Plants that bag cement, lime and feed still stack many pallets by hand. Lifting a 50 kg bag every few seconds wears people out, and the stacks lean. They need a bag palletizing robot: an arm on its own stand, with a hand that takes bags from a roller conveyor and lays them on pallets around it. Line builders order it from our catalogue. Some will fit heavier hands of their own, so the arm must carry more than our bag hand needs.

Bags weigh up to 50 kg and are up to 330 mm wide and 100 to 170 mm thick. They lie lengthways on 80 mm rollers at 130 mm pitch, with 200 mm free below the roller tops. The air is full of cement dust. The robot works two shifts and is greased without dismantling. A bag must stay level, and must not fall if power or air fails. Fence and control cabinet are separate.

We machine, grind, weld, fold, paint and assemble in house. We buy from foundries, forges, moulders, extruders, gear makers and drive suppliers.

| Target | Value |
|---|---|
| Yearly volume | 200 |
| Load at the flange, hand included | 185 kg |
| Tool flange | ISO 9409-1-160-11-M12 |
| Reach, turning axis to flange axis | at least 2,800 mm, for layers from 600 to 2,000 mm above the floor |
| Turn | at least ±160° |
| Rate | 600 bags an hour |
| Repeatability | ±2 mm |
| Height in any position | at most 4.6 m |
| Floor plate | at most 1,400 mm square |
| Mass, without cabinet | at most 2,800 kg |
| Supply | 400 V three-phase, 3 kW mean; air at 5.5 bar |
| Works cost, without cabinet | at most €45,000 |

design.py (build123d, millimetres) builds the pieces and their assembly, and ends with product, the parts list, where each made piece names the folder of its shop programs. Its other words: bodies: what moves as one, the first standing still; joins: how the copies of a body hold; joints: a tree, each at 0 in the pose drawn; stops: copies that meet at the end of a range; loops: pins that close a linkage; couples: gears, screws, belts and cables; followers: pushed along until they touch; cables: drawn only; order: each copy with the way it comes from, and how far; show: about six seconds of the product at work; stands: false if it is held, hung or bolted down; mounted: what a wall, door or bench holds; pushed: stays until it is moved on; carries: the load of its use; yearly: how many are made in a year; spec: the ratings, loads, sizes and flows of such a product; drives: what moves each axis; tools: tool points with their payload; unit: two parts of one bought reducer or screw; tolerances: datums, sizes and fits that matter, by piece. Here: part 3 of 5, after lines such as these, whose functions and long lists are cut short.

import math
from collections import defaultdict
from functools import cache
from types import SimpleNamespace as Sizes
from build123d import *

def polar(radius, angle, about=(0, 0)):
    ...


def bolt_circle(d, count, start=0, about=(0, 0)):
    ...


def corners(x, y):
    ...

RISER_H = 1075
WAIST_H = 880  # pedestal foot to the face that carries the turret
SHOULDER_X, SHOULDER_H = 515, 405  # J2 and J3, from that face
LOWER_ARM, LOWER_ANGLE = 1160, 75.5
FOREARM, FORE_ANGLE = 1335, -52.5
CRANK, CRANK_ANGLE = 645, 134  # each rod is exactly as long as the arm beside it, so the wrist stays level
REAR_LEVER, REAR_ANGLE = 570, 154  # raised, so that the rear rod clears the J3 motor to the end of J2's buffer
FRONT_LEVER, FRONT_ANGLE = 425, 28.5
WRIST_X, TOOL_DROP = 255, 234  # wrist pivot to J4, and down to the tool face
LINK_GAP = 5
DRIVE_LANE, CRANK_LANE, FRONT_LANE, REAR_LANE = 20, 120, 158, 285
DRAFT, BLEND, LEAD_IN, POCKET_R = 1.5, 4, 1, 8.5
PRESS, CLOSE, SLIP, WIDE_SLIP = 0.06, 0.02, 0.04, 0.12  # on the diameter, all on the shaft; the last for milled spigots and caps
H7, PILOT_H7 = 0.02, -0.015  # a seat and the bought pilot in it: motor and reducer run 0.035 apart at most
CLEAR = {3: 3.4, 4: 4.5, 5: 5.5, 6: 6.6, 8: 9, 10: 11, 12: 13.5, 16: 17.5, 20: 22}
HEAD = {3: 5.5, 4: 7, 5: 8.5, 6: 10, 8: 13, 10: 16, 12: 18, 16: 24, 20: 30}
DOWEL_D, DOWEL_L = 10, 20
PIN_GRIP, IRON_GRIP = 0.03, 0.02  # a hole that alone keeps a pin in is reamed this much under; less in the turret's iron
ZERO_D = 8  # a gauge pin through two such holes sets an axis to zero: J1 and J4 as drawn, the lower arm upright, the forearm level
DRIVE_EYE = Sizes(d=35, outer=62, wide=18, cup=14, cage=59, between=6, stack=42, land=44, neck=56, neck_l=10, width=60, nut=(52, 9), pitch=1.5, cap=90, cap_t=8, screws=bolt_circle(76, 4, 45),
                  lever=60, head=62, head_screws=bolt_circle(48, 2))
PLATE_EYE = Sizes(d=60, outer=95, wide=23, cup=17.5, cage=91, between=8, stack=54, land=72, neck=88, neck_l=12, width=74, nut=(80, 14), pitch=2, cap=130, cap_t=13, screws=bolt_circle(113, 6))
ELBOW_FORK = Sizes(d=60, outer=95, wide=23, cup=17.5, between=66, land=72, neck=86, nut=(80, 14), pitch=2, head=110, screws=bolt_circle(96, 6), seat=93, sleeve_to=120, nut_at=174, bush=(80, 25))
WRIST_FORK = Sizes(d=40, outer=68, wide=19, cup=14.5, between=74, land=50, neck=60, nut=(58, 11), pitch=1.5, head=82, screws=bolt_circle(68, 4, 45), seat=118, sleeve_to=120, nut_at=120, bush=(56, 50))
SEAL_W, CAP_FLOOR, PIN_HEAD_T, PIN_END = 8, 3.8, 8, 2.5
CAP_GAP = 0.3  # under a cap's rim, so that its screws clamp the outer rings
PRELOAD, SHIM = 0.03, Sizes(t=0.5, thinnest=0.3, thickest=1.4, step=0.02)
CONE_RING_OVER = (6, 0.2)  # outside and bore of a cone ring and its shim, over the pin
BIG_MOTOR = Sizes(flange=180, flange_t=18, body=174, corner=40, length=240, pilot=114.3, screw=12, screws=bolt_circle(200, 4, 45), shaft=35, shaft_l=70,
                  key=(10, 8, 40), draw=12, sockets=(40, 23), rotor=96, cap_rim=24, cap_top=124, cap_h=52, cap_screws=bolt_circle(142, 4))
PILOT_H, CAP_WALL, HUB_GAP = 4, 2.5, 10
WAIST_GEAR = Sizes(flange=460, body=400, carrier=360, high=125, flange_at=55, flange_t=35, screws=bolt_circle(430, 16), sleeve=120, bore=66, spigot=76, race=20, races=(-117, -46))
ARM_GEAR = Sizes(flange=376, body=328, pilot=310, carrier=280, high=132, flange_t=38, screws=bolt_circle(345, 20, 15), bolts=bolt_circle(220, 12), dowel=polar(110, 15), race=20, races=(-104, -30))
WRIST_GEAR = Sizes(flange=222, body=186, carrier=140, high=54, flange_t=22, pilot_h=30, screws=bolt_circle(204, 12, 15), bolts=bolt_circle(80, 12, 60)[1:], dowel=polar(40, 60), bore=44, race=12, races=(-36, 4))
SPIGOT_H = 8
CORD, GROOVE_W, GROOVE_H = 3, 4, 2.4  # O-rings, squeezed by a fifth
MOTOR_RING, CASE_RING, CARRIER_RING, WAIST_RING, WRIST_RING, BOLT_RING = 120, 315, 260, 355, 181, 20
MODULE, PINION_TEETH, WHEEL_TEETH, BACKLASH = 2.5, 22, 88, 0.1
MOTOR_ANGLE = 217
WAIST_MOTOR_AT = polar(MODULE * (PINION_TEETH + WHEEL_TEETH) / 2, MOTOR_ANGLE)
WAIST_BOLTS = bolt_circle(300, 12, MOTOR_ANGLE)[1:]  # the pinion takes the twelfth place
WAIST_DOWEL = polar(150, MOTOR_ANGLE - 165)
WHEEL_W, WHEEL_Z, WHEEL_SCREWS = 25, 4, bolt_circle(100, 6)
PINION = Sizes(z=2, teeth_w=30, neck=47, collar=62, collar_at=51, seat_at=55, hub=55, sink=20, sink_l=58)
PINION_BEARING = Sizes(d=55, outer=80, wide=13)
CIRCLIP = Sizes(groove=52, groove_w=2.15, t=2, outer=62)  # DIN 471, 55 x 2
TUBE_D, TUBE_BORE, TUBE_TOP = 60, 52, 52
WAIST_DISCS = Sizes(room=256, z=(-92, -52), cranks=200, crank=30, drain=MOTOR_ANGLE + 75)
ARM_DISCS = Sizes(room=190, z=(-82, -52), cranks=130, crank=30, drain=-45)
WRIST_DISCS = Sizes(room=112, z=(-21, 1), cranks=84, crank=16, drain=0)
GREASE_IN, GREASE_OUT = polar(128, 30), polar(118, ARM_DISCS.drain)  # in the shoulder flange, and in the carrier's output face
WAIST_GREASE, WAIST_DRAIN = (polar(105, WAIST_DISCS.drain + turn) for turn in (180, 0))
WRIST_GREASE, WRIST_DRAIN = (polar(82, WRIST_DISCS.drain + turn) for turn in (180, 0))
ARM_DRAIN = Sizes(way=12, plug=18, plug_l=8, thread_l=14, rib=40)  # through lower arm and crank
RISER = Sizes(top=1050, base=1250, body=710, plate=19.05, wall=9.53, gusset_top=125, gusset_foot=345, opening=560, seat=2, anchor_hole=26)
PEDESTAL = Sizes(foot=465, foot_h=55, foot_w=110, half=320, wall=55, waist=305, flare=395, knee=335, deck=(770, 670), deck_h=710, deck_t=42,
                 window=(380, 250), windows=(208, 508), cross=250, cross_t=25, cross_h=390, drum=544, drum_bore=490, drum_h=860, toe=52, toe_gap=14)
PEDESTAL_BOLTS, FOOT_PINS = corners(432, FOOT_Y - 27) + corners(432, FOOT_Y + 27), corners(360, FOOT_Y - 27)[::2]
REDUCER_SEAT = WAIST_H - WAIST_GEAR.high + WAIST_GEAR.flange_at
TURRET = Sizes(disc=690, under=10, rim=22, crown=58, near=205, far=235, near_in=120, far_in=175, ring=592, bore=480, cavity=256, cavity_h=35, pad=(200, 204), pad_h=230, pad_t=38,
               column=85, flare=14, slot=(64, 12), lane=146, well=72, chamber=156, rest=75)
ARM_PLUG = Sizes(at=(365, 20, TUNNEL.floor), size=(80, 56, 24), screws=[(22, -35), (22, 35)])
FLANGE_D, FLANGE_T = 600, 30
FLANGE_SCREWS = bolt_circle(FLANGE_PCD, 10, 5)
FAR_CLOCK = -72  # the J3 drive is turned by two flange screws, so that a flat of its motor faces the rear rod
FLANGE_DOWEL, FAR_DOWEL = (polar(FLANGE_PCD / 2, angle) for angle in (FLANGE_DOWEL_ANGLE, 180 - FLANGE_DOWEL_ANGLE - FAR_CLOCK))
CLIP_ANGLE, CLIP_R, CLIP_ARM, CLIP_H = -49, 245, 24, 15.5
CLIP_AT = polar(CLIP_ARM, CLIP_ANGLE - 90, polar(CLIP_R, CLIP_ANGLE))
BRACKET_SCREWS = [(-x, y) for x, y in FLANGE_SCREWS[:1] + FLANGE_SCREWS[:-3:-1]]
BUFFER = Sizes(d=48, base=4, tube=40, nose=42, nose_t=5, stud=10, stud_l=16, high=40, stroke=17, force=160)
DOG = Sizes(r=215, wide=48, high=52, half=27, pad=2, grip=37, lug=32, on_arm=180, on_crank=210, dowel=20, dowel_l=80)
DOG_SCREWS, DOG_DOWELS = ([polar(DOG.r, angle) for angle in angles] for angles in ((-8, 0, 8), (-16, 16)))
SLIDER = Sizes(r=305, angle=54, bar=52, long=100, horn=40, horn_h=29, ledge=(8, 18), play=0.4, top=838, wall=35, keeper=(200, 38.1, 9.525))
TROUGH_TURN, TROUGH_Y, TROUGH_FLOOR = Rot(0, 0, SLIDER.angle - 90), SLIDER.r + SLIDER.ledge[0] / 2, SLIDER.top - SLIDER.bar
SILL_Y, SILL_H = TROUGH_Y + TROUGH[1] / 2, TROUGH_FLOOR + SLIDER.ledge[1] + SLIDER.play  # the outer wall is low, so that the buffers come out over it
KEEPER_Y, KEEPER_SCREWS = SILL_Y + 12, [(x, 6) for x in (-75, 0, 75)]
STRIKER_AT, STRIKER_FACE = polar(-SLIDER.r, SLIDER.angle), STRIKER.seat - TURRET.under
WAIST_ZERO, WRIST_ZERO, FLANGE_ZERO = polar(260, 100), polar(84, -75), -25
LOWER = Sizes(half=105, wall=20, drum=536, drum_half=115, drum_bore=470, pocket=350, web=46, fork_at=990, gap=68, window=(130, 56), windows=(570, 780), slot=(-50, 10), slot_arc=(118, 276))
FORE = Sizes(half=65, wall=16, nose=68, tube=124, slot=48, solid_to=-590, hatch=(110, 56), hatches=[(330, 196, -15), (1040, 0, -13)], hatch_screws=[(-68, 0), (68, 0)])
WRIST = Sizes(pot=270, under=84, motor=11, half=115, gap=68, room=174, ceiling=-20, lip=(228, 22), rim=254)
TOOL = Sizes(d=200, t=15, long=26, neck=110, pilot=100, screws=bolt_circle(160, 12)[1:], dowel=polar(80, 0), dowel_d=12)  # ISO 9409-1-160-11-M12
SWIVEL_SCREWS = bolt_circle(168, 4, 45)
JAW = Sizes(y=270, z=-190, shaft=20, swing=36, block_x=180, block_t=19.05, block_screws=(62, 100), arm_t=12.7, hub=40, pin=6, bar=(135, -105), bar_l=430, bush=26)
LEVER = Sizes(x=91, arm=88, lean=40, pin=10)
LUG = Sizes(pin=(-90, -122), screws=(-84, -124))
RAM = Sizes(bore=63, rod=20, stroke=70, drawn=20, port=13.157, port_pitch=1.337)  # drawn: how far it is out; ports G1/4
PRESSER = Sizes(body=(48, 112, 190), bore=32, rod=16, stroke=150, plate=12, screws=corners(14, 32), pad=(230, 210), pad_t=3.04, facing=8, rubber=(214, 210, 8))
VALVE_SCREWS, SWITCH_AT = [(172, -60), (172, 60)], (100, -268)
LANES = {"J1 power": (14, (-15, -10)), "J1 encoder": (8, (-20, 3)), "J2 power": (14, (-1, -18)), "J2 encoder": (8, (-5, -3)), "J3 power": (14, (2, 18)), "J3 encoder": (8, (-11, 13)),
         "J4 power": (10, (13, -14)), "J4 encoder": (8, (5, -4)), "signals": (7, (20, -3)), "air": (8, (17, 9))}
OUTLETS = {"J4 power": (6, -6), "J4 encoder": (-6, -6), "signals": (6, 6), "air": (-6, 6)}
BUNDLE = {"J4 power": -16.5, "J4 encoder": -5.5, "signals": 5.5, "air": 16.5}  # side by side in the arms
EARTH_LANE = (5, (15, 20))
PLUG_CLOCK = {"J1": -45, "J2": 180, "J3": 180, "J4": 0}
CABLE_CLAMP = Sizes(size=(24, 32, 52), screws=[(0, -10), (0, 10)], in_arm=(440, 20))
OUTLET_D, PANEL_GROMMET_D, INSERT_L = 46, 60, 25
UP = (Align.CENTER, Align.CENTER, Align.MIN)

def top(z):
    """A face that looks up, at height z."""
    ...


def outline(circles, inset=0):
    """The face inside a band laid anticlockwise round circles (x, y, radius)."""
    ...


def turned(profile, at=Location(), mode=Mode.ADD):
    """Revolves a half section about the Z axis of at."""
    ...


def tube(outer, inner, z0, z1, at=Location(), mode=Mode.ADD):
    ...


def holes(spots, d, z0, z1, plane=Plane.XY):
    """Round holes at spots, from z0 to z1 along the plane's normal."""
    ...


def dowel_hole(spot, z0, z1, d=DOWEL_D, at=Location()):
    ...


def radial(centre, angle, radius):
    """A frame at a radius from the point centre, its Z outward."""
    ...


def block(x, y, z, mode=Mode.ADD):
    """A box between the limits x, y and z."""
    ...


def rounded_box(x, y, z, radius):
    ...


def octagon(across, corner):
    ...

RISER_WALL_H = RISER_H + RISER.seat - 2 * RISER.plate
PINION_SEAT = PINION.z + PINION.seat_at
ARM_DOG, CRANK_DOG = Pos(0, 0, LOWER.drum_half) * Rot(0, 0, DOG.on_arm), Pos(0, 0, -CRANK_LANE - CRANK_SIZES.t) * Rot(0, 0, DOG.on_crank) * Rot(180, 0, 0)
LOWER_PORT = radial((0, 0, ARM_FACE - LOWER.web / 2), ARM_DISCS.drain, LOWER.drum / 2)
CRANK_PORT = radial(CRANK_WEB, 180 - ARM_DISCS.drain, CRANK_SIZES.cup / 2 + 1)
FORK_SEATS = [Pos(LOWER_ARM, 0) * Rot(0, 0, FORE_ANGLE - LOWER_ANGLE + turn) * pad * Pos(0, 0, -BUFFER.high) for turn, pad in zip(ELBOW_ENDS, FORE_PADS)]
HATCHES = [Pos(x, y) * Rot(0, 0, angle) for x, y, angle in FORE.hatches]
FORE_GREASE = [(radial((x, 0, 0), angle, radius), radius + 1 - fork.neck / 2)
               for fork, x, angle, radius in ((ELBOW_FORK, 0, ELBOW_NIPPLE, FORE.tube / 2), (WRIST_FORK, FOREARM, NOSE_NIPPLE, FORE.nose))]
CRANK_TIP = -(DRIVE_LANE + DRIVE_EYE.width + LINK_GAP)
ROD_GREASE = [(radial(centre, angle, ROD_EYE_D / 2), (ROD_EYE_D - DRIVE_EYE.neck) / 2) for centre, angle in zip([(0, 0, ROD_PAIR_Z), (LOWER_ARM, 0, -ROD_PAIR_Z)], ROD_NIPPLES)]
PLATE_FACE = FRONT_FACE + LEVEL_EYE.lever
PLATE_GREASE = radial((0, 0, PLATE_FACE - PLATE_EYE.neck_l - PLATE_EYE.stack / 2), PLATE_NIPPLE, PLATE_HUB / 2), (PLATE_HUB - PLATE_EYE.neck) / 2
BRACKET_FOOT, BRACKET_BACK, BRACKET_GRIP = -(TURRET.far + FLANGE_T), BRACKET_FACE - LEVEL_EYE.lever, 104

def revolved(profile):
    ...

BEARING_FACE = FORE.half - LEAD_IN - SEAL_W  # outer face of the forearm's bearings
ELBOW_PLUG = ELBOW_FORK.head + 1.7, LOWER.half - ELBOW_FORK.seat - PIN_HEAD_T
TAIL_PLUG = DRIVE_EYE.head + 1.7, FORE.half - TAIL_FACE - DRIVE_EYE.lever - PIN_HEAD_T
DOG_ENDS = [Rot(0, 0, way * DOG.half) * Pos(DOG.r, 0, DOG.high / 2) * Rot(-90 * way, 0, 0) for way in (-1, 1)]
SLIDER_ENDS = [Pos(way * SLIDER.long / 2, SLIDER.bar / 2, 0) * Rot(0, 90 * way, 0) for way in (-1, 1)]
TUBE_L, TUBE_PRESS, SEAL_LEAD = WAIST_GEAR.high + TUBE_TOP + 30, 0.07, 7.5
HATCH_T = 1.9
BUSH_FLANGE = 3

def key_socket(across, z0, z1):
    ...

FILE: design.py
def make_ring(outer, inner, length):
    return revolved([(inner, 0), (outer, 0), (outer, length), (inner, length)])


def make_shim(kit):
    return make_ring(*[kit.d + over for over in CONE_RING_OVER], SHIM.t)


def make_dowel(d, length):
    return revolved([(0, 0), (d, 0, d / 10), (d, length, d / 10), (0, length)])


def make_locating_pin(s, diamond=False):
    """Its head stands on z = 0. A diamond pin bears only toward +Y and -Y."""
    with BuildPart() as pin:
        turned([(0, -s.shank_l), (s.shank, -s.shank_l, LEAD_IN), (s.shank, 0), (s.d, 0), (s.d, s.high - s.nose), (s.tip, s.high), (0, s.high)])
        if diamond:
            edge = math.sqrt(s.d**2 - s.land**2) / 2
            with BuildSketch():
                Polygon((s.land / 2, edge), (s.across / 2, 0), (s.land / 2, -edge), (s.d, -s.d), (s.d, s.d), align=None)
                mirror(about=Plane.YZ)
            extrude(amount=s.high, mode=Mode.SUBTRACT)
    return pin.part


def make_o_ring(bore):
    with BuildPart() as ring:
        Torus((bore + CORD) / 2, CORD / 2)
    return ring.part


def face_groove(bore, z, way, spot=(0, 0)):
    tube(bore + CORD + GROOVE_W, bore + CORD - GROOVE_W, z, z + way * GROOVE_H, Pos(*spot), Mode.SUBTRACT)


def ring_groove(bore, z):
    tube(bore + 4 * CORD, bore, z - GROOVE_W / 2, z + GROOVE_W / 2, mode=Mode.SUBTRACT)


def make_buffer(high):
    s, tube_end = BUFFER, high - BUFFER.nose_t
    return revolved([(0, -s.stud_l), (s.stud, -s.stud_l, 0.6), (s.stud, 0), (s.d, 0), (s.d, s.base), (s.tube, s.base), (s.tube, tube_end), (s.nose, tube_end), (s.nose, high, s.nose_t - 0.5), (0, high)])


def make_locknut(kit):
    outer, high = kit.nut
    with BuildPart() as nut:
        turned([(kit.d, 0), (outer, 0, 2), (outer, high), (kit.d, high)])
        with PolarLocations(outer / 2, 4):
            Box(5, 6, high, align=UP, mode=Mode.SUBTRACT)
        holes([polar((outer + kit.d) / 4, 45)], 2.5, high - 3, high)  # the locking screw's socket
    return nut.part


def race(kit, share):
    return kit.d + (kit.outer - kit.d) * share


def make_cone(kit):
    """Inner ring and rollers of a taper roller bearing, the wide end at z = 0."""
    return revolved([(kit.d, 0), (race(kit, 0.4), 0), (race(kit, 0.4), 2), (race(kit, 0.76), 2), (race(kit, 0.58), kit.wide - 2), (race(kit, 0.25), kit.wide - 2), (race(kit, 0.25), kit.wide), (kit.d, kit.wide)])


def make_cup(kit):
    front = kit.wide - kit.cup
    wide, narrow = race(kit, 0.76 - 0.18 * (front - 2) / (kit.wide - 4)) + CLOSE, race(kit, 0.58) + CLOSE
    return revolved([(wide, front), (kit.outer, front, 0.3), (kit.outer, kit.wide, 0.5), (narrow, kit.wide), (narrow, kit.wide - 2)])


def raceway(kit, play=0):
    """The groove in which the balls locate one ring on the other."""
    rim, floor, middle, half = race(kit, 0.32) + 2 * play, race(kit, 0.2) + 2 * play, kit.wide / 2, kit.wide / 5 - play
    return [(rim, middle - half), (floor, middle - half), (floor, middle + half), (rim, middle + half)]


def make_inner_ring(kit):
    return revolved([(kit.d, 0), (race(kit, 0.32), 0), *raceway(kit), (race(kit, 0.32), kit.wide), (kit.d, kit.wide)])


def make_outer_ring(kit):
    """With its balls and seals."""
    bore, land = race(kit, 0.32) + 0.1, race(kit, 0.7)
    return revolved([(bore, 0.5), (land, 0.5), (land, 0), (kit.outer, 0, 0.3), (kit.outer, kit.wide, 0.3), (land, kit.wide), (land, kit.wide - 0.5), (bore, kit.wide - 0.5),
                     *raceway(kit, 0.05)[::-1]])


def make_lip_seal(shaft, outer):
    middle = (shaft + outer) / 2
    return revolved([(shaft, 0), (outer, 0), (outer, SEAL_W), (outer - 3, SEAL_W), (outer - 3, 2), (middle - 1, 2), (middle - 1, SEAL_W - 2), (shaft, SEAL_W - 2)])


BRAKE_L, ENCODER_D, ENCODER_H, SOCKET_L, PLUG_NUT, PLUG_PITCH = 26, 62, 20, 22, 12, {40: 1.5, 23: 1}


def motor_levels(motor):
    """Heights of the front bearing, the windings' two ends, the brake and the rear bearing."""
    rear = motor.length - motor.flange_t
    return 0, motor.flange_t + 8, rear - BRAKE_L - 10, rear - BRAKE_L, rear


def make_motor_stator(motor):
    """Flange face at z = 0, sockets toward +X."""
    _, first, last, _, rear = motor_levels(motor)
    bearing, room = 2 * motor.shaft + 10, motor.body - 44
    with BuildPart() as stator:
        with BuildSketch():
            RectangleRounded(motor.flange, motor.flange, 12)
        extrude(amount=motor.flange_t)
        extrude(octagon(motor.body, motor.corner), motor.length)
        tube(motor.pilot + PILOT_H7, 0, -PILOT_H, 0)
        for d, z in zip(motor.sockets, motor_sockets(motor)):
            tube(d, 0, motor.body / 2 - 1, motor.body / 2 + SOCKET_L, Pos(0, 0, z) * Rot(0, 90, 0))
        turned([(0, -PILOT_H), (motor.shaft + 6, -PILOT_H), (motor.shaft + 6, 0), (bearing, 0), (bearing, motor.flange_t), (room, motor.flange_t), (room, first), (motor.rotor + 2, first),
                (motor.rotor + 2, last), (room, last), (room, rear), (bearing, rear), (bearing, motor.length), (0, motor.length)], mode=Mode.SUBTRACT)
        holes(motor.screws, CLEAR[motor.screw], 0, motor.flange_t)
        holes(motor.screws, HEAD[motor.screw] + 6, motor.flange_t, motor.length)
        holes(motor.cap_screws, 4, motor.length - 12, motor.length)
        face_groove(MOTOR_RING, 0, 1)
    return stator.part


def motor_sockets(motor):
    """Heights of the power and the encoder socket."""
    return 0.4 * motor.length, 0.7 * motor.length


def plug_outlet(d):
    return 0, 1.25 * d, d / 2


def make_motor_plug(d):
    """Keyed and angled. Its nut screws onto the socket, whose end is z = 0."""
    _, reach, z = plug_outlet(d)
    with BuildPart() as plug:
        turned([(d, -PLUG_NUT), (d + 6, -PLUG_NUT, LEAD_IN), (d + 6, 2, LEAD_IN), (d - 2, 2), (d - 2, d, 4), (0, d), (0, 0), (d, 0)])
        tube(0.7 * d, 0, 0, reach, Pos(0, 0, z) * Rot(-90, 0, 0))
    return plug.part


def make_motor_rotor(motor):
    _, first, last, _, _ = motor_levels(motor)
    journal, (wide, high, long) = motor.shaft + 5, motor.key
    with BuildPart() as rotor:
        turned([(0, -motor.shaft_l), (motor.shaft, -motor.shaft_l, LEAD_IN), (motor.shaft, -PILOT_H), (journal, -PILOT_H), (journal, first), (motor.rotor, first), (motor.rotor, last),
                (journal, last), (journal, motor.length - 1), (10, motor.length - 1), (10, motor.length + 12), (0, motor.length + 12)])
        block((0, motor.shaft / 2 + 0.375 * high), (-wide / 2, wide / 2), (-HUB_GAP - 2, -HUB_GAP - 2 - long))
        holes([(0, 0)], motor.draw, -motor.shaft_l, 28 - motor.shaft_l)
    return rotor.part


def make_motor_bearing(motor):
    return make_ring(2 * motor.shaft + 10, motor.shaft + 5 + SLIP, motor.flange_t)


def make_motor_brake(motor):
    outer = motor.body - 50
    return revolved([(motor.shaft + 5.2, 0), (outer, 0), (outer, 4), (outer - 16, 4), (outer - 16, 8), (outer, 8), (outer, BRAKE_L), (2 * motor.shaft, BRAKE_L), (2 * motor.shaft, 8), (motor.shaft + 5.2, 8)])


def make_encoder(motor):
    foot = 2 * motor.shaft + 18
    return revolved([(10.2, 0), (foot, 0), (foot, 3), (ENCODER_D, 3), (ENCODER_D, ENCODER_H, 2), (0, ENCODER_H), (0, 14), (10.2, 14)])


def main_bearing_sizes(gear):
    return gear.carrier + gear.race, gear.carrier - gear.race


def make_main_bearing(gear):
    """One of the two angular contact bearings between a reducer's case and its carrier."""
    return make_ring(*main_bearing_sizes(gear), gear.race)


def main_bearing_seats(gear):
    outer, inner = main_bearing_sizes(gear)
    for z in gear.races:
        tube(outer, inner - SLIP, z, z + gear.race, mode=Mode.SUBTRACT)


def disc_room(gear, discs, motor_side):
    """A carrier's grease ways: three crank bores, the room of the cycloid discs, and its windows to the pin ring between the main bearings."""
    tube(discs.room, 0, *discs.z, mode=Mode.SUBTRACT)
    holes(bolt_circle(discs.cranks, 3, discs.drain + 180), discs.crank, discs.z[1], motor_side)
    tube(discs.crank - 6, 0, -gear.carrier, gear.carrier, radial((0, 0, sum(discs.z) / 2), discs.drain, 0), Mode.SUBTRACT)
    tube(gear.carrier + 1, gear.carrier - gear.race / 2, gear.races[0] + gear.race, gear.races[1], mode=Mode.SUBTRACT)


def make_waist_case():
    """The carrier's upper face is z = 0."""
    s, flange = WAIST_GEAR, WAIST_GEAR.flange_at - WAIST_GEAR.high
    with BuildPart() as case:
        turned([(s.carrier + 0.2, -s.high), (s.body + PILOT_H7, -s.high, 2), (s.body + PILOT_H7, flange), (s.flange, flange), (s.flange, flange + s.flange_t), (s.body, flange + s.flange_t), (s.body, -18, 2), (s.carrier + 0.2, -18)])
        holes(s.screws, CLEAR[12], flange, flange + s.flange_t)
        main_bearing_seats(s)
    return case.part


WAIST_BOLT_SEAT, SLEEVE_SEAL = -105, 80


def make_waist_carrier():
    s = WAIST_GEAR
    with BuildPart() as carrier:
        turned([(s.sleeve + 0.2, -s.high), (s.carrier + PILOT_H7, -s.high), (s.carrier + PILOT_H7, 0, LEAD_IN), (TURRET.cavity, 0), (TURRET.cavity, -20), (s.sleeve + 0.2, -20)])
        holes(WAIST_BOLTS, CLEAR[16], -s.high, 0)
        holes(WAIST_BOLTS, HEAD[16] + 2, -s.high, WAIST_BOLT_SEAT)
        holes([WAIST_DOWEL], DOWEL_D - PIN_GRIP, -DOWEL_L / 2, 0)
        disc_room(s, WAIST_DISCS, 0)
        holes([WAIST_DRAIN], 10, -s.high, WAIST_DISCS.z[0])
        ring_groove(WAIST_RING, -TURRET.under / 2)
        for spot in WAIST_BOLTS:
            face_groove(BOLT_RING, 0, -1, spot)
        main_bearing_seats(s)
    return carrier.part


def make_waist_input():
    s = WAIST_GEAR
    with BuildPart() as sleeve:
        turned([(SLEEVE_SEAL, -s.high), (s.sleeve, -s.high), (s.sleeve, WHEEL_Z), (s.spigot - SLIP, WHEEL_Z), (s.spigot - SLIP, WHEEL_Z + 12, LEAD_IN), (s.bore, WHEEL_Z + 12),
                (s.bore, SEAL_W - s.high), (SLEEVE_SEAL, SEAL_W - s.high)])
        holes(WHEEL_SCREWS, 8, WHEEL_Z - 20, WHEEL_Z)
    return sleeve.part


def make_arm_case():
    """The face on the shoulder flange is z = 0; the output lies toward -Z."""
    s = ARM_GEAR
    with BuildPart() as case:
        turned([(s.carrier + 0.2, SPIGOT_H - 1), (s.pilot + PILOT_H7, SPIGOT_H - 1, LEAD_IN), (s.pilot + PILOT_H7, 0), (s.flange, 0), (s.flange, -s.flange_t), (s.body, -s.flange_t),
                (s.body, 22 - s.high, 2), (s.carrier + 0.2, 22 - s.high)])
        holes(s.screws, 16, -s.flange_t, 0)
        face_groove(CASE_RING, 0, -1)
        main_bearing_seats(s)
    return case.part


ARM_BOLT_SEAT, ARM_STEM, WRIST_STEM = -22, 38, 24


def make_arm_carrier():
    s = ARM_GEAR
    with BuildPart() as carrier:
        turned([(ARM_STEM + 0.4, -s.high), (s.carrier + PILOT_H7, -s.high, LEAD_IN), (s.carrier + PILOT_H7, -2), (170, -2), (170, -40), (ARM_STEM + 0.4, -40)])
        holes(s.bolts, CLEAR[16], -s.high, 0)
        holes(s.bolts, HEAD[16] + 2, ARM_BOLT_SEAT, 0)
        disc_room(s, ARM_DISCS, 0)
        holes([GREASE_OUT], ARM_DRAIN.way, -s.high, sum(ARM_DISCS.z) / 2)
        face_groove(CARRIER_RING, -s.high, 1)
        holes([s.dowel], DOWEL_D - PIN_GRIP, -s.high, DOWEL_L / 2 - s.high)
        main_bearing_seats(s)
    return carrier.part


def make_input_gear(motor, stem, length):
    """A reducer's input gear, in its motor's frame."""
    hub, (wide, high, long) = motor.shaft + 20, motor.key
    with BuildPart() as gear:
        turned([(motor.shaft, -HUB_GAP), (hub, -HUB_GAP, LEAD_IN), (hub, -motor.shaft_l - 5, 3), (stem, -motor.shaft_l - 5), (stem, -length, LEAD_IN), (CLEAR[motor.draw], -length),
                (CLEAR[motor.draw], -motor.shaft_l), (motor.shaft, -motor.shaft_l)])
        block((0, motor.shaft / 2 + 0.42 * high), (-wide / 2, wide / 2), (-HUB_GAP, -HUB_GAP - 6 - long), Mode.SUBTRACT)
    return gear.part


WRIST_CASE_END = 12 - WRIST_GEAR.high

def make_wrist_case():
    """The face under the wrist body is z = 0."""
    s, discs = WRIST_GEAR, sum(WRIST_DISCS.z) / 2
    with BuildPart() as case:
        turned([(s.carrier + 0.2, s.pilot_h), (s.body + PILOT_H7, s.pilot_h, LEAD_IN), (s.body + PILOT_H7, 0), (s.flange, 0), (s.flange, -s.flange_t, LEAD_IN), (s.body, -s.flange_t),
                (s.body, WRIST_CASE_END), (s.carrier + 0.2, WRIST_CASE_END)])
        holes(s.screws, CLEAR[8], -s.flange_t, 0)
        holes(SWIVEL_SCREWS, 5, WRIST_CASE_END, WRIST_CASE_END + 14)
        holes([WRIST_DRAIN], 10, WRIST_CASE_END, discs + 6)
        tube(8, 0, 0, math.hypot(*WRIST_DRAIN), radial((0, 0, discs), WRIST_DISCS.drain, 0), Mode.SUBTRACT)
        ring_groove(WRIST_RING, 10)
        main_bearing_seats(s)
    return case.part


def make_wrist_carrier():
    s = WRIST_GEAR
    with BuildPart() as carrier:
        turned([(s.bore, -s.high), (s.carrier, -s.high, LEAD_IN), (s.carrier, s.pilot_h - 8), (WRIST_STEM + 0.4, s.pilot_h - 8), (WRIST_STEM + 0.4, -30), (0, -30), (0, 8 - s.high), (s.bore, 8 - s.high)])
        disc_room(s, WRIST_DISCS, s.pilot_h)
        holes(s.bolts, 10, -s.high, 26 - s.high)
        holes([s.dowel], DOWEL_D - PIN_GRIP, -s.high, DOWEL_L / 2 - s.high)
        main_bearing_seats(s)
    return carrier.part


# The feed-through is of the kind that is bolted between a robot's flange and its tool: its steel shaft carries the load and holds the air way and the wires.
SWIVEL = Sizes(d=144, seat=-60, end=-104, face=TOOL.long + WRIST.under - TOOL_DROP, inlet=-80, outlet=-114)


def make_swivel_stator():
    s = WRIST_GEAR
    with BuildPart() as stator:
        turned([(s.carrier + 4, WRIST_CASE_END), (s.body - 2, WRIST_CASE_END), (s.body - 2, SWIVEL.seat, LEAD_IN), (SWIVEL.d, SWIVEL.seat), (SWIVEL.d, SWIVEL.end, 2), (TOOL.neck + 0.2, SWIVEL.end),
                (TOOL.neck + 0.2, -s.high - 1), (s.carrier + 4, -s.high - 1)])
        holes(SWIVEL_SCREWS, CLEAR[5], SWIVEL.seat, WRIST_CASE_END)
        dowel_hole(WRIST_ZERO, SWIVEL.seat, SWIVEL.seat + 12, ZERO_D)
        with BuildSketch(top(SWIVEL.seat)), Locations(polar(10, WRIST_DISCS.drain, WRIST_DRAIN)):
            SlotOverall(34, 14)  # leaves the reducer's drain plug free
        extrude(amount=WRIST_CASE_END - SWIVEL.seat, mode=Mode.SUBTRACT)
    return stator.part


def make_swivel_rotor():
    s = WRIST_GEAR
    with BuildPart() as rotor:
        turned([(0, 6 - s.high), (s.bore + PILOT_H7, 6 - s.high, LEAD_IN), (s.bore + PILOT_H7, -s.high), (TOOL.neck, -s.high), (TOOL.neck, SWIVEL.face, LEAD_IN), (s.bore, SWIVEL.face, LEAD_IN),
                (s.bore, SWIVEL.face + SPIGOT_H), (0, SWIVEL.face + SPIGOT_H)])
        holes(s.bolts, CLEAR[10], SWIVEL.face, -s.high)
        for d, z, way in ((DOWEL_D - PIN_GRIP, SWIVEL.face, 1), (DOWEL_D, -s.high, -1)):
            holes([s.dowel], d, z, z + way * (DOWEL_L / 2 + 1))
    return rotor.part


def make_grease_nipple():
    with BuildPart() as nipple:
        turned([(0, -5.5), (6, -5.5, 0.5), (6, 0), (6, 3), (4.5, 5), (6.5, 8, 1), (4, 10), (0, 10)])
        with BuildSketch():
            RegularPolygon(4, 6, major_radius=False)
        extrude(amount=3)
    return nipple.part


def make_set_screw(d, length):
    with BuildPart() as screw:
        turned([(0, 0), (d, 0), (d, -length, 0.6), (0, -length)])
        key_socket(d / 2, -3.9, 0)
    return screw.part


def make_cable_clip(bore):
    """A cushioned P-clip for two cables, which run along its X."""
    with BuildPart() as clip:
        block((-7, 7), (-8, CLIP_ARM), (0, 2))
        tube(30, bore, -7, 7, Pos(0, CLIP_ARM, CLIP_H) * Rot(0, 90, 0))
        holes([(0, 0)], CLEAR[5], 0, 2)
    return clip.part


def make_cable_clamp():
    """A slit rubber block on a tapped plate. The arm's four lines run along its X."""
    high = CABLE_CLAMP.size[2]
    with BuildPart() as clamp:
        Box(*CABLE_CLAMP.size, align=UP)
        fillet(clamp.edges().filter_by(Axis.X).group_by(Axis.Z)[-1], 8)
        for name, place in BUNDLE.items():
            holes([(0, high / 2 - place)], LANES[name][0], -high, high, Plane.YZ)
        holes(CABLE_CLAMP.screws, 5, 0, 14)
    return clamp.part


def make_arm_connector():
    """Both halves, mated. The one toward -X is screwed down by a foot that reaches under the other."""
    long, wide, high = ARM_PLUG.size
    with BuildPart() as connector:
        for way in (-1, 1):
            add(rounded_box((-way * 4, way * long / 2), (-wide / 2 + way, wide / 2 - way), (0, high - way), 3))
        block((0, long / 2 - 8), (-wide / 2 - 13, wide / 2 + 13), (0, 3))
        holes(ARM_PLUG.screws, CLEAR[5], 0, 3)
    return connector.part


def make_bell_mouth():
    """Pushed over the cable tube, whose end is z = 0. It keeps the harness off the steel."""
    with BuildPart() as bell:
        turned([(TUBE_BORE - 1, 0), (TUBE_D - 0.1, 0), (TUBE_D - 0.1, 24, LEAD_IN), (TUBE_D + 8, 24), (TUBE_D + 8, 0), (TUBE_D + 36, -14), (TUBE_D + 36, -22), (TUBE_BORE - 1, -22)])
        fillet(bell.edges().group_by(Axis.Z)[0].sort_by(SortBy.RADIUS)[0], 20)
    return bell.part


def make_earth_lug():
    with BuildPart() as lug:
        extrude(outline([(0, 0, 6), (0, 18, 3)]), 1)
        block((-3, 3), (10, 21), (0, 6))
        holes([(0, 0)], 6.4, 0, 1)
    return lug.part


def make_socket(socket):
    """A keyed heavy-duty panel socket; the panel's outer face is z = 0."""
    wide, long = socket.size
    with BuildPart() as housing:
        with BuildSketch():
            RectangleRounded(wide + 8, long + 28, 4)
        extrude(amount=-6)
        with BuildSketch(top(-28)):
            RectangleRounded(wide - 1, long - 1, 4)
        extrude(amount=42)
        with BuildSketch(top(-28)):
            RectangleRounded(wide - 7, long - 7, 2)
            with Locations((wide / 2 - 5, long / 2 - 12)):
                Rectangle(4, 4, mode=Mode.SUBTRACT)
        extrude(amount=16, mode=Mode.SUBTRACT)
        holes(corners(16, long / 2 + 9), 4, -6, 0)
    return housing.part


def make_air_inlet():
    with BuildPart() as union:
        turned([(8, -18), (15, -18), (15, -6), (16, -6), (16, 16), (8, 16)])
        with BuildSketch():
            RegularPolygon(11, 6, major_radius=False)
            Circle(4, mode=Mode.SUBTRACT)
        extrude(amount=-6)
    return union.part


def cable_grip(profile, ways):
    """Slit rubber, drawn as it sits, squeezed round each cable."""
    with BuildPart() as rubber:
        turned(profile)
        for d, spot in ways:
            holes([spot], d, -INSERT_L, INSERT_L)
    return rubber.part


def grommet_profile(hole, t):
    return [(0, -7), (hole + 6, -7, 3), (hole + 6, 0), (hole, 0), (hole, t), (hole + 8, t), (hole + 8, t + 7, 1), (0, t + 7)]


def make_outlet_grommet():
    return cable_grip(grommet_profile(OUTLET_D, HATCH_T), [(LANES[name][0], spot) for name, spot in OUTLETS.items()])


def make_panel_grommet():
    profile = [(0, -5), (PANEL_GROMMET_D + 8, -5, 1), (PANEL_GROMMET_D + 8, 0), (PANEL_GROMMET_D + 1, 0), (PANEL_GROMMET_D + 1, INSERT_L, 1), (0, INSERT_L)]
    return cable_grip(profile, [(d, (-x, y)) for d, (x, y) in [*LANES.values(), EARTH_LANE]])


def make_tube_grommet():
    return cable_grip([(0, 0), (TUBE_BORE + 1, 0, 1), (TUBE_BORE + 1, INSERT_L, 1), (0, INSERT_L)], LANES.values())


def make_circlip():
    with BuildPart() as clip:
        tube(CIRCLIP.outer, CIRCLIP.groove, 0, CIRCLIP.t)
        block((0, CIRCLIP.outer), (-2, 2), (0, CIRCLIP.t), Mode.SUBTRACT)
        holes([((CIRCLIP.outer + CIRCLIP.groove) / 4, y) for y in (-4.5, 4.5)], 2.5, 0, CIRCLIP.t)
    return clip.part


def make_jaw_bush():
    outer = JAW.bush + 0.045  # s7
    return revolved([(JAW.shaft, -16), (outer, -16, 0.5), (outer, 0), (JAW.bush + 6, 0), (JAW.bush + 6, BUSH_FLANGE), (JAW.shaft, BUSH_FLANGE)])


LEVER_PIN = polar(LEVER.arm, 90 + LEVER.lean, (JAW.y, JAW.z))
RAM_L = math.dist(LUG.pin, LEVER_PIN)
RAM_ANGLE = math.degrees(math.atan2(LEVER_PIN[1] - LUG.pin[1], LEVER_PIN[0] - LUG.pin[0]))
RAM_BODY, RAM_SQUARE, CLEVIS_W, RAM_END, PISTON_L = (36, 157 + RAM.stroke), 75, 26, 66, 24
RAM_PORTS, RAM_SWITCHES, CHECK_D = (RAM_BODY[0] + 16, RAM_BODY[1] - 16), [(78, -20), (78 + RAM.stroke, 20)], 22


def clevis(x, way):
    """A fork round a pin at x, its root toward way."""
    block((x - way * 11, x + way * 38), (-11, 11), (-CLEVIS_W / 2, CLEVIS_W / 2))
    block((x - way * 11, x + way * 24), (-11, 11), (-JAW.arm_t / 2 - 0.25, JAW.arm_t / 2 + 0.25), Mode.SUBTRACT)
    holes([(x, 0)], LEVER.pin, -CLEVIS_W, CLEVIS_W)


def make_ram_barrel():
    """Along X from its rear pin."""
    with BuildPart() as barrel:
        with BuildSketch(Plane.YZ.offset(RAM_BODY[0])):
            RectangleRounded(RAM_SQUARE, RAM_SQUARE, 8)
        extrude(amount=RAM_BODY[1] - RAM_BODY[0])
        clevis(0, 1)
        holes([(0, 0)], RAM.bore, RAM_END, RAM_END + PISTON_L + RAM.stroke, Plane.YZ)
        holes([(0, 0)], RAM.rod + 0.1, RAM_END, RAM_BODY[1], Plane.YZ)
        holes([(x, 0) for x in RAM_PORTS], RAM.port, -18, -RAM_SQUARE / 2, Plane.XZ)
        holes([(22, 0)], 4, *RAM_PORTS, Plane.YZ)
    return barrel.part


def make_ram_rod():
    with BuildPart() as rod:
        back, front = RAM_END + RAM.drawn, RAM_END + RAM.drawn + PISTON_L
        turned([(0, back), (RAM.bore - 0.1, back), (RAM.bore - 0.1, front), (RAM.rod, front), (RAM.rod, RAM_L - 30), (0, RAM_L - 30)], Plane.YZ.location)
        clevis(RAM_L, -1)
    return rod.part


def make_check_valve():
    return revolved([(0, -9), (RAM.port, -9, 0.6), (RAM.port, 0), (CHECK_D, 0), (CHECK_D, 30, 2), (0, 30)])


def make_clevis_pin():
    end = -CLEVIS_W - 0.2
    return revolved([(0, 3), (15, 3, 0.5), (15, 0), (LEVER.pin - SLIP, 0), (LEVER.pin - SLIP, end), (8, end), (8, end - 1.05), (LEVER.pin - SLIP, end - 1.05), (LEVER.pin - SLIP, end - 4, 0.5), (0, end - 4)])


def make_e_clip():
    with BuildPart() as clip:
        tube(16, 8, 0, 1)
        block((0, 8), (-3.3, 3.3), (0, 1), Mode.SUBTRACT)
    return clip.part


def make_cylinder_switch():
    return rounded_box((-14, 14), (0, 6), (-3, 3), 1)


GUIDE_RODS = [(0, -39), (0, 39)]


def make_presser_body():
    long, wide, high = PRESSER.body
    with BuildPart() as body:
        with BuildSketch():
            RectangleRounded(long, wide, 3)
        extrude(amount=-high)
        holes([(0, 0)], PRESSER.bore, -12, -12 - 16 - PRESSER.stroke)
        holes([(0, 0), *GUIDE_RODS], PRESSER.rod + 0.1, -12, -high)
        holes(PRESSER.screws, 6, 0, -16)
    return body.part


def make_presser_slide():
    long, wide, high = PRESSER.body
    with BuildPart() as slide:
        block((2 - long / 2, long / 2 - 2), (2 - wide / 2, wide / 2 - 2), (-high - 2, -high - 2 - PRESSER.plate))
        tube(PRESSER.bore - 0.1, 0, -28, -12)
        for spot in [(0, 0), *GUIDE_RODS]:
            tube(PRESSER.rod, 0, -high - 2, -14, Pos(*spot))
        holes(PRESSER.screws, 6, -high - 2, -high - 2 - PRESSER.plate)
    return slide.part


VALVE_H = 32


def make_valve_block():
    with BuildPart() as valves:
        block((-22, 22), (-70, 70), (0, -VALVE_H + 14))
        for y in (-24, 0, 24):
            add(rounded_box((-12, 12), (y - 10, y + 10), (-10, -VALVE_H - 8), 2))
            add(rounded_box((-21, 21), (y - 7, y + 7), (-10, -VALVE_H - 3), 2))  # a coil at each end
        holes([(0, y) for _, y in VALVE_SCREWS], CLEAR[5], 0, -VALVE_H)
    return valves.part


def make_pressure_switch():
    return revolved([(0, -16), (12, -16, 0.6), (12, 0), (28, 0), (28, 30, 3), (0, 30)])


# ================================================================ Where every copy stands, and the order in which they go in
places, bodies, joins, order = defaultdict(list), defaultdict(list, base=[]), [], []
FLIP, IN_GROOVE = Rot(180, 0, 0), Pos(0, 0, GROOVE_H / 2)
FRONT, BACK, ABOVE, BELOW = [0, -1, 0], [0, 1, 0], [0, 0, 1], [0, 0, -1]


def point(at, *local):
    return list((at * Pos(*local)).position) if local else list(at.position)


def way(at, local=(0, 0, 1)):
    return [round(v, 6) for v in (at * Pos(*local)).position - at.position]


def copy(name, body, *spots):
    """Registers copies of a piece on a body, and gives their names."""
    first = len(places[name]) + 1
    places[name] += spots
    names = [f"{name}-{first + k}" for k in range(len(spots))]
    bodies[body] += names
    return names


def put(names, toward=None, travel=150, steps=order):
    steps.append({"put": names, "from": toward, "travel": travel} if toward else {"put": names})
    return names


def fit(name, body, at, toward=None, travel=150, steps=order):
    """One copy, put in from toward."""
    return put(copy(name, body, at), toward, travel, steps)[0]


def mount(group, steps, toward, travel, into=order):
    """Puts in what was built aside."""
    into.append({"group": group, "steps": steps})
    put([f"@{group}"], toward, travel, into)


def screws(name, body, face, spots, steps=order):
    """Screws whose heads bear on the XY plane of face. All screws, nipples and plugs are set with threadlocker, which is not listed as a join"""
    return put(copy(name, body, *[face * Pos(*spot) for spot in spots]), way(face), int(name.rpartition("x")[2]) + 25, steps)


def dowel_at(face, spot):
    """On the XY plane of face, turned so that the diamond bears across the radius."""
    return face * Pos(*spot) * Rot(0, 0, math.degrees(math.atan2(spot[1], spot[0])))


def join(kind, first, *others):
    joins.extend([first, other, kind] for other in others)


def link(at, angle=0):
    """The frame of a link that turns about a pivot at (x, z)."""
    return Pos(at[0], 0, at[1]) * Rot(90, 0, 0) * Rot(0, 0, angle)


FOOT, WAIST = Pos(0, 0, RISER_H), Pos(0, 0, RISER_H + WAIST_H)
SHOULDER = (SHOULDER_X, RISER_H + WAIST_H + SHOULDER_H)
ELBOW = polar(LOWER_ARM, LOWER_ANGLE, SHOULDER)
WRIST_PIVOT = polar(FOREARM, FORE_ANGLE, ELBOW)
CRANK_END, TAIL_END = (polar(CRANK, CRANK_ANGLE, pivot) for pivot in (SHOULDER, ELBOW))
REAR_FOOT, REAR_HEAD = (polar(REAR_LEVER, REAR_ANGLE, pivot) for pivot in (SHOULDER, ELBOW))
FRONT_HEAD, FRONT_FOOT = (polar(FRONT_LEVER, FRONT_ANGLE, pivot) for pivot in (ELBOW, WRIST_PIVOT))
LOWER_AT, FORE_AT, CRANK_AT = link(SHOULDER, LOWER_ANGLE), link(ELBOW, FORE_ANGLE), link(SHOULDER, CRANK_ANGLE)
J4_AT = Pos(WRIST_PIVOT[0] + WRIST_X, 0, WRIST_PIVOT[1])
HAND = J4_AT * Pos(0, 0, -TOOL_DROP)


def servo(size, motor, body, axis, at, steps, phase=0):
    """A servo motor with its encoder, still without the cap; gives stator and rotor."""
    front, _, _, brake, rear = motor_levels(motor)
    pair = copy(f"{size} motor stator", body, at) + copy(f"{size} motor rotor", f"{axis} rotor", at * Rot(0, 0, phase))
    put(pair + copy(f"{size} motor bearing", body, at * Pos(0, 0, front), at * Pos(0, 0, rear)) + copy(f"{size} motor brake", body, at * Pos(0, 0, brake))
        + copy(f"{size} motor encoder", body, at * Pos(0, 0, motor.length)), steps=steps)
    fit("Motor O-ring", body, at * IN_GROOVE, way(at, (0, 0, -1)), 90, steps)
    return pair


def main_bearings(kind, gear, body, at):
    return copy(f"{kind} reducer bearing", body, *[at * Pos(0, 0, z) for z in gear.races])


def plug_at(at, motor, socket, clock):
    """A motor's power (0) or encoder (1) plug, turned on its socket by clock."""
    return at * radial((0, 0, motor_sockets(motor)[socket]), 0, motor.body / 2 + SOCKET_L) * Rot(0, 0, clock)


def bolt_servo(size, motor, body, at, clock, steps=order):
    screws("Screw M12x35" if motor is BIG_MOTOR else "Screw M8x30", body, at * Pos(0, 0, motor.flange_t), motor.screws, steps)
    steps[-1]["travel"] += motor.length
    fit(f"{size} encoder cap", body, at * Pos(0, 0, motor.length), way(at), 60, steps)
    screws("Screw M4x10", body, at * Pos(0, 0, motor.length + CAP_WALL), motor.cap_screws, steps)
    for socket, d in enumerate(motor.sockets):
        fit("Encoder plug" if socket else f"Power plug M{d}", body, plug_at(at, motor, socket, clock), way(at, (1, 0, 0)), 30, steps)


def end_buffers(body, at, ends, steps, name="Buffer"):
    return [fit(name, body, at * end, way(at * end), 30, steps) for end in ends]


def bearing(name, outer_body, inner_body, at, housing, toward, steps):
    """Presses a bearing into its housing; gives the inner ring."""
    outer, inner = put(copy(f"{name} outer", outer_body, at) + copy(f"{name} inner", inner_body, at), toward, 120, steps)
    join("press", outer, housing)
    return inner


def eye_bearings(kind, eye, housing, body, pin_body, at, steps):
    """Fills an eye with taper rollers, back to back. at: its shoulder face, Z toward the cap. The seal's lip looks outward: it keeps dust out and lets spent grease go."""
    name, rings = "Elbow bearing" if eye is PLATE_EYE else f"{kind} bearing", at * Pos(0, 0, eye.neck_l + eye.wide)
    join("press", fit(f"{kind} seal", body, at * Pos(0, 0, SEAL_W) * FLIP, way(at, (0, 0, -1)), 40, steps), housing)
    bearing(name, body, pin_body, at * Pos(0, 0, eye.neck_l), housing, way(at), steps)
    fit(f"{name} shim", pin_body, rings, way(at), 80, steps)
    put(copy(f"{kind} cup ring", body, rings) + copy(f"{kind} cone ring", pin_body, rings * Pos(0, 0, SHIM.t)), way(at), 80, steps)
    bearing(name, body, pin_body, at * Pos(0, 0, eye.neck_l + eye.stack) * FLIP, housing, way(at), steps)


def fork_bushes(kind, fork, housing, body, pivot, back, steps):
    """A steel bush in each cheek, pressed flush with its outer face."""
    for side, face in ((link(pivot), fork.seat), (link(pivot) * FLIP, back)):
        join("press", fit(f"{kind} bush", body, side * Pos(0, 0, face - fork.bush[1]), way(side), 70, steps), housing)


def nipples(body, at, spots, steps):
    for spot, _ in spots:
        fit("Grease nipple", body, at * spot, way(at * spot), 60, steps)


def close_eye(kind, eye, body, pin_body, at):
    fit(f"{kind} locknut", pin_body, at * Pos(0, 0, eye.neck_l + eye.stack), way(at), 30)
    fit(f"{kind} cap", body, at * Pos(0, 0, eye.width + CAP_GAP), way(at), 30)
    screws("Flat screw M5x20", body, at * Pos(0, 0, eye.width + CAP_GAP + eye.cap_t), eye.screws)


def pin_eye(kind, eye, body, pin_body, lever_at, at):
    """The pin's head is clocked as its lever, which stands at lever_at."""
    head = Plane(point(at, 0, 0, -LINK_GAP - eye.lever), x_dir=way(lever_at, (1, 0, 0)), z_dir=way(at, (0, 0, -1))).location
    fit(f"{kind} pin", pin_body, head, way(head), 140)
    screws("Flat screw M5x20", pin_body, head * Pos(0, 0, PIN_HEAD_T), eye.head_screws)
    close_eye(kind, eye, body, pin_body, at)


# ---------------------------------------------------------------- Riser and pedestal
QUARTERS = [Rot(0, 0, 90 * k) for k in range(4)]
riser_base = fit("Riser base", "base", Pos())
gussets = put(copy("Riser gusset", "base", *[turn * Rot(0, 0, 45) * Pos(RISER.body / math.sqrt(2), RISER.wall / 2, RISER.plate) * Rot(90, 0, 0) for turn in QUARTERS]), ABOVE)
walls = [fit("Riser wall", "base", turn * Pos(0, RISER.wall - RISER.body / 2, RISER.plate) * Rot(90, 0, 0), way(turn, (0, -1, 0)), 400) for turn in QUARTERS]
riser_top = fit("Riser top", "base", Pos(0, 0, RISER.plate + RISER_WALL_H), ABOVE)
for plate in (riser_base, riser_top):
    join("weld", plate, *gussets, *walls)  # MAG fillet welds
for k, wall in enumerate(walls):
    join("weld", wall, gussets[k - 2], gussets[k - 1])
for name, spot in zip(("Foot pin", "Diamond pin"), FOOT_PINS):
    join("press", riser_top, fit(name, "base", dowel_at(FOOT, spot), ABOVE, 40))
pedestal = fit("Pedestal", "base", FOOT, ABOVE)
put(copy("Washer M20", "base", *[FOOT * Pos(*spot, PEDESTAL.foot_h) for spot in PEDESTAL_BOLTS]), ABOVE, 20)
screws("Screw M20x100", "base", FOOT * Pos(0, 0, PEDESTAL.foot_h + 3), PEDESTAL_BOLTS)
for side in (1, -1):
    nuts = copy("Nut M20", "base", *[FOOT * Pos(x, y, RISER.seat - RISER.plate) * FLIP for x, y in PEDESTAL_BOLTS if side * x > 0])
    order.append({"put": nuts, "path": [[0, 0, -40], [400 * side, 0, 0]]})
steps, SLIDER_AT, keeper_at = [], FOOT * TROUGH_TURN * Pos(0, SLIDER.r, TROUGH_FLOOR) * Rot(90, 180, 0), FOOT * TROUGH_TURN * Pos(0, KEEPER_Y, SILL_H)
slider = fit("Stop slider", "J1 stop", SLIDER_AT, steps=steps)
buffers = {"J1": end_buffers("J1 stop", SLIDER_AT, SLIDER_ENDS, steps, "Waist buffer")}
mount("J1 stop", steps, ABOVE, 100)
fit("Slider keeper", "base", keeper_at, ABOVE, 60)
screws("Screw M10x25", "base", keeper_at * Pos(0, 0, SLIDER.keeper[2]), KEEPER_SCREWS)

# ---------------------------------------------------------------- J1
WHEEL_AT = WAIST * Rot(0, 0, MOTOR_ANGLE)
WAIST_MOTOR = WAIST * Pos(*WAIST_MOTOR_AT, TURRET.pad_h)
PINION_PHASE = MOTOR_ANGLE + 180 / PINION_TEETH
UNDER_DECK = [[0, 0, -200], [700, 0, 0]]
_, waist_carrier, waist_input, *_ = put(copy("Waist reducer case", "base", WAIST) + copy("Waist reducer carrier", "turret", WAIST) + copy("Waist reducer input", "J1 input", WHEEL_AT)
                                        + main_bearings("Waist", WAIST_GEAR, "base", WAIST), ABOVE, 200)
screws("Screw M12x55", "base", FOOT * Pos(0, 0, REDUCER_SEAT + WAIST_GEAR.flange_t), WAIST_GEAR.screws)
centre_gear = fit("Centre gear", "J1 input", WHEEL_AT * Pos(0, 0, WHEEL_Z), ABOVE)
screws("Screw M8x30", "J1 input", WHEEL_AT * Pos(0, 0, WHEEL_Z + WHEEL_W - 9), WHEEL_SCREWS)
join("press", fit("Dowel", "turret", dowel_at(WAIST, WAIST_DOWEL), ABOVE, 40), waist_carrier)
fit("Waist O-ring", "turret", WAIST * Pos(0, 0, -TURRET.under / 2), ABOVE, 60)
put(copy("Bolt O-ring", "turret", *[WAIST * Pos(*spot) * FLIP * IN_GROOVE for spot in WAIST_BOLTS]), ABOVE, 60)
steps = []
turret = fit("Turret", "turret", WAIST, steps=steps)
cable_tube = fit("Cable tube", "turret", WAIST * Pos(0, 0, TUBE_TOP - TUBE_L), BELOW, 100, steps)
join("press", cable_tube, turret)
striker = fit("Striker", "turret", WAIST * Pos(*STRIKER_AT, STRIKER_FACE), BELOW, 50, steps)
mount("turret", steps, ABOVE, 250)
bolts = screws("Screw M16x130", "turret", WAIST * Pos(0, 0, WAIST_BOLT_SEAT) * FLIP, [(x, -y) for x, y in WAIST_BOLTS])
order[-1] = {"put": bolts, "path": [[0, 0, -260], [700, 0, 0]]}
join("press", fit("Tube seal", "J1 input", WAIST * Pos(0, 0, -WAIST_GEAR.high), BELOW, 60), waist_input)
join("press", fit("Bell mouth", "turret", WAIST * Pos(0, 0, TUBE_TOP - TUBE_L)), cable_tube)
order[-1]["path"] = UNDER_DECK
join("press", fit("Tube grommet", "turret", WAIST * Pos(0, 0, TUBE_TOP - LEAD_IN - INSERT_L)), cable_tube)
order[-1]["path"] = [[0, 0, -400], [700, 0, 0]]
steps, aside, ring_at = [], [], WAIST * Pos(*WAIST_MOTOR_AT, PINION_SEAT)
motors = {"J1": servo("Large", BIG_MOTOR, "turret", "J1", WAIST_MOTOR, steps, PINION_PHASE)}
pinion = fit("Waist pinion", "J1 rotor", WAIST * Pos(*WAIST_MOTOR_AT, PINION.z) * Rot(0, 0, PINION_PHASE), steps=aside)
_, pinion_ring = put(copy("Pinion bearing outer", "turret", ring_at) + copy("Pinion bearing inner", "J1 rotor", ring_at), ABOVE, 200, aside)
join("press", pinion_ring, pinion)
join("snap", fit("Circlip", "J1 rotor", ring_at * Pos(0, 0, PINION_BEARING.wide), ABOVE, 200, aside), pinion)
mount("pinion", aside, BELOW, 100, steps)
screws("Screw M12x120", "J1 rotor", WAIST * Pos(*WAIST_MOTOR_AT, PINION.z + PINION.sink_l) * FLIP, [(0, 0)], steps)
steps[-1]["travel"] += PINION.sink_l
mount("J1 motor", steps, ABOVE, 300)
bolt_servo("Large", BIG_MOTOR, "turret", WAIST_MOTOR, PLUG_CLOCK["J1"])
fit("Grease nipple", "turret", WAIST * Pos(*WAIST_GREASE, TURRET.crown), ABOVE, 30)
fit("Drain plug", "turret", WAIST * Pos(*WAIST_DRAIN, -WAIST_GEAR.high) * FLIP)
order[-1]["path"] = UNDER_DECK
ARM_PLUG_AT = WAIST * Pos(*ARM_PLUG.at)
fit("Arm connector", "turret", ARM_PLUG_AT, [1, 0, 0], 150)
screws("Screw M5x12", "turret", ARM_PLUG_AT * Pos(0, 0, 3), ARM_PLUG.screws)

# ---------------------------------------------------------------- J2 in front, J3 behind
ARM_INPUT_L, WRIST_INPUT_L = 130, 95
NEAR_FLANGE, FAR_FLANGE = link(SHOULDER) * Pos(0, 0, TURRET.near), link(SHOULDER) * Rot(0, 180, 0) * Pos(0, 0, TURRET.far) * Rot(0, 0, FAR_CLOCK)
J2_MOTOR, J3_MOTOR = NEAR_FLANGE * Pos(0, 0, FLANGE_T), FAR_FLANGE * Pos(0, 0, FLANGE_T)
steps, aside = [], []
lower_arm = fit("Lower arm", "lower arm", LOWER_AT, steps=steps)
fork_bushes("Elbow", ELBOW_FORK, lower_arm, "lower arm", ELBOW, LOWER.half, steps)
buffers["elbow"] = end_buffers("lower arm", LOWER_AT, FORK_SEATS, steps)
fit("Crank", "crank", CRANK_AT, steps=aside)
for body, port, into in (("lower arm", LOWER_AT * LOWER_PORT, steps), ("crank", CRANK_AT * CRANK_PORT, aside)):
    fit("Arm drain plug", body, port * Pos(0, 0, -2), way(port), 30, into)
mount("crank", aside, BACK, 120, steps)
mount("lower arm", steps, [0.6, 0, 0.8], 800)
reducers, clips = {}, {}
for axis, body, angle, flange, motor_at, pad in (("J2", "lower arm", LOWER_ANGLE, NEAR_FLANGE, J2_MOTOR, LOWER_AT * ARM_DOG), ("J3", "crank", -CRANK_ANGLE - FAR_CLOCK, FAR_FLANGE, J3_MOTOR, CRANK_AT * CRANK_DOG)):
    case_at, dog_at, out, steps = flange * Pos(0, 0, -SPIGOT_H), pad * Pos(0, 0, DOG.pad), way(flange), []
    dog = fit("Stop dog", body, dog_at, steps=steps)
    buffers[axis] = end_buffers(body, dog_at, DOG_ENDS, steps)
    join("press", dog, *put(copy("Dog dowel", body, *[dog_at * Pos(*spot, DOG.high - DOG.dowel_l) for spot in DOG_DOWELS]), out, 100, steps))
    mount(f"{axis} dog", steps, out, 150)
    screws("Screw M16x65", body, dog_at * Pos(0, 0, DOG.grip), DOG_SCREWS)
    carrier_at, steps = case_at * Rot(0, 0, angle), []
    _, carrier, *_ = put(copy("Arm reducer case", "turret", case_at) + copy("Arm reducer carrier", body, carrier_at) + main_bearings("Arm", ARM_GEAR, "turret", case_at), steps=steps)
    join("press", fit("Dowel", body, dowel_at(carrier_at * Pos(0, 0, -ARM_GEAR.high), ARM_GEAR.dowel) * FLIP, way(flange, (0, 0, -1)), 40, steps), carrier)
    fit("Carrier O-ring", body, carrier_at * Pos(0, 0, -ARM_GEAR.high) * IN_GROOVE, way(flange, (0, 0, -1)), 30, steps)
    fit("Case O-ring", "turret", case_at * FLIP * IN_GROOVE, out, 30, steps)
    mount(f"{axis} reducer", steps, out, 200)
    screws("Screw M16x140" if axis == "J2" else "Screw M16x130", body, carrier_at * Pos(0, 0, ARM_BOLT_SEAT), ARM_GEAR.bolts)
    join("press", fit("Dowel", "turret", dowel_at(flange, FLANGE_DOWEL), out, 40), turret)
    fit("Shoulder flange", "turret", flange, out)
    screws("Screw M16x65", "turret", flange * Pos(0, 0, FLANGE_T), ARM_GEAR.screws)
    shared = FLANGE_SCREWS[:len(BRACKET_SCREWS)] if axis == "J3" else []
    screws("Screw M16x45", "turret", flange * Pos(0, 0, FLANGE_T - 12), [spot for spot in FLANGE_SCREWS if spot not in shared])
    fit("Grease nipple", "turret", flange * Pos(*GREASE_IN, FLANGE_T), out, 30)
    steps = []
    motors[axis] = servo("Large", BIG_MOTOR, "turret", axis, motor_at, steps)
    reducers[axis] = [fit("Arm reducer input", f"{axis} rotor", motor_at, way(flange, (0, 0, -1)), 100, steps), carrier]
    screws("Screw M12x80", f"{axis} rotor", motor_at * Pos(0, 0, -ARM_INPUT_L) * FLIP, [(0, 0)], steps)
    mount(f"{axis} motor", steps, out, 200)
    bolt_servo("Large", BIG_MOTOR, "turret", motor_at, PLUG_CLOCK[axis])
    clips[axis] = flange * Pos(*CLIP_AT, FLANGE_T) * Rot(0, 0, CLIP_ANGLE)
    fit("Cable clip", "turret", clips[axis], out, 40)
    screws("Screw M5x12", "turret", clips[axis] * Pos(0, 0, 2), [(0, 0)])
fit("Level bracket", "turret", link(SHOULDER), BACK, 320)
screws("Screw M16x160", "turret", FAR_FLANGE * Pos(0, 0, FLANGE_T + BRACKET_GRIP), shared)
ARM_CLAMP = LOWER_AT * Pos(*CABLE_CLAMP.in_arm, LOWER.wall - LOWER.half)
to_window = (LOWER.windows[0] - CABLE_CLAMP.in_arm[0], 0, LOWER.half - LOWER.wall - CABLE_CLAMP.size[2] / 2)
order.append({"put": copy("Cable clamp", "lower arm", ARM_CLAMP), "path": [way(LOWER_AT, to_window), way(LOWER_AT, (0, 120, 0))]})
screws("Screw M5x30", "lower arm", ARM_CLAMP * Pos(0, 0, -LOWER.wall) * FLIP, CABLE_CLAMP.screws)

# ---------------------------------------------------------------- Forearm and elbow
steps = []
forearm = fit("Forearm", "forearm", FORE_AT, steps=steps)
for kind, fork, pivot, pin_body in (("Elbow", ELBOW_FORK, ELBOW, "lower arm"), ("Wrist", WRIST_FORK, WRIST_PIVOT, "wrist")):
    for side in (link(pivot), link(pivot) * FLIP):
        if way(side) == BACK:
            fit(f"{kind} bearing shim", pin_body, side * Pos(0, 0, -fork.between / 2), BACK, 120, steps)
            fit(f"{kind} spacer", pin_body, side * Pos(0, 0, SHIM.t - fork.between / 2), BACK, 120, steps)
        bearing(f"{kind} bearing", "forearm", pin_body, side * Pos(0, 0, BEARING_FACE) * FLIP, forearm, way(side), steps)
        join("press", fit(f"{kind} seal", "forearm", side * Pos(0, 0, FORE.half - SEAL_W), way(side), 40, steps), forearm)
nipples("forearm", FORE_AT, FORE_GREASE, steps)
HATCH_AT = [FORE_AT * hatch * Pos(0, 0, -FORE.half) * FLIP for hatch in HATCHES]
aside, FORE_CLAMP = [], HATCH_AT[0] * FLIP
fit("Hatch cover", "forearm", HATCH_AT[0], steps=aside)
fit("Cable clamp", "forearm", FORE_CLAMP, FRONT, 40, aside)
screws("Screw M5x12", "forearm", HATCH_AT[0] * Pos(0, 0, HATCH_T), CABLE_CLAMP.screws, aside)
mount("hatch cover", aside, BACK, 80, steps)
cover = fit("Outlet cover", "forearm", HATCH_AT[1], BACK, 40, steps)

for at in HATCH_AT:
    screws("Screw M5x12", "forearm", at * Pos(0, 0, HATCH_T), FORE.hatch_screws, steps)
join("snap", fit("Outlet grommet", "forearm", HATCH_AT[1], BACK, 30, steps), cover)
mount("forearm", steps, ABOVE, 400)
fit("Elbow pin", "lower arm", link(ELBOW, LOWER_ANGLE) * Pos(0, 0, ELBOW_FORK.seat), FRONT, 320)
screws("Flat screw M5x20", "lower arm", link(ELBOW, LOWER_ANGLE) * Pos(0, 0, ELBOW_FORK.seat + PIN_HEAD_T), ELBOW_FORK.screws)
fit("Elbow plug", "lower arm", link(ELBOW) * Pos(0, 0, LOWER.half - ELBOW_PLUG[1]), FRONT, 30)
screws("Flat screw M5x16", "lower arm", link(ELBOW) * Pos(0, 0, LOWER.half), [(0, 0)])
fit("Elbow sleeve", "lower arm", link(ELBOW) * FLIP * Pos(0, 0, BEARING_FACE), BACK, 100)
steps, hub = [], link(ELBOW) * Pos(0, 0, PLATE_FACE) * FLIP
elbow_plate = fit("Elbow plate", "elbow plate", link(ELBOW), steps=steps)
eye_bearings("Plate", PLATE_EYE, elbow_plate, "elbow plate", "lower arm", hub, steps)
nipples("elbow plate", link(ELBOW), [PLATE_GREASE], steps)
mount("elbow plate", steps, BACK, 150)
close_eye("Elbow", PLATE_EYE, "elbow plate", "lower arm", hub)

# ---------------------------------------------------------------- Drive rod
steps, rod_at = [], link(CRANK_END, LOWER_ANGLE) * Pos(0, 0, -DRIVE_LANE - DRIVE_EYE.width / 2)
drive_rod = fit("Drive rod", "drive rod", rod_at, steps=steps)
ends = [("crank", CRANK_AT, link(CRANK_END, LOWER_ANGLE) * Pos(0, 0, CRANK_TIP + LINK_GAP)), ("forearm", FORE_AT, link(TAIL_END, LOWER_ANGLE) * Pos(0, 0, -DRIVE_LANE) * FLIP)]
for pin_body, _, at in ends:
    eye_bearings("Drive", DRIVE_EYE, drive_rod, "drive rod", pin_body, at, steps)
    fit("Drive spacer", pin_body, at * Pos(0, 0, -LINK_GAP), way(at, (0, 0, -1)), 40, steps)
nipples("drive rod", rod_at, ROD_GREASE, steps)
mount("drive rod", steps, [-1, 0, 0], 300)
for pin_body, lever_at, at in ends:
    pin_eye("Drive", DRIVE_EYE, "drive rod", pin_body, lever_at, at)
fit("Tail plug", "forearm", link(TAIL_END) * Pos(0, 0, FORE.half - TAIL_PLUG[1]), FRONT, 30)
screws("Flat screw M5x20", "forearm", link(TAIL_END) * Pos(0, 0, FORE.half), [(0, 0)])

# ---------------------------------------------------------------- Wrist and J4
J4_MOTOR, J4_CASE = J4_AT * Pos(0, 0, WRIST.motor), J4_AT * Pos(0, 0, -WRIST.under)
steps = []
wrist = fit("Wrist body", "wrist", link(WRIST_PIVOT), steps=steps)
fork_bushes("Wrist", WRIST_FORK, wrist, "wrist", WRIST_PIVOT, WRIST_FORK.seat, steps)
mount("wrist body", steps, [1, 0, 0], 250)
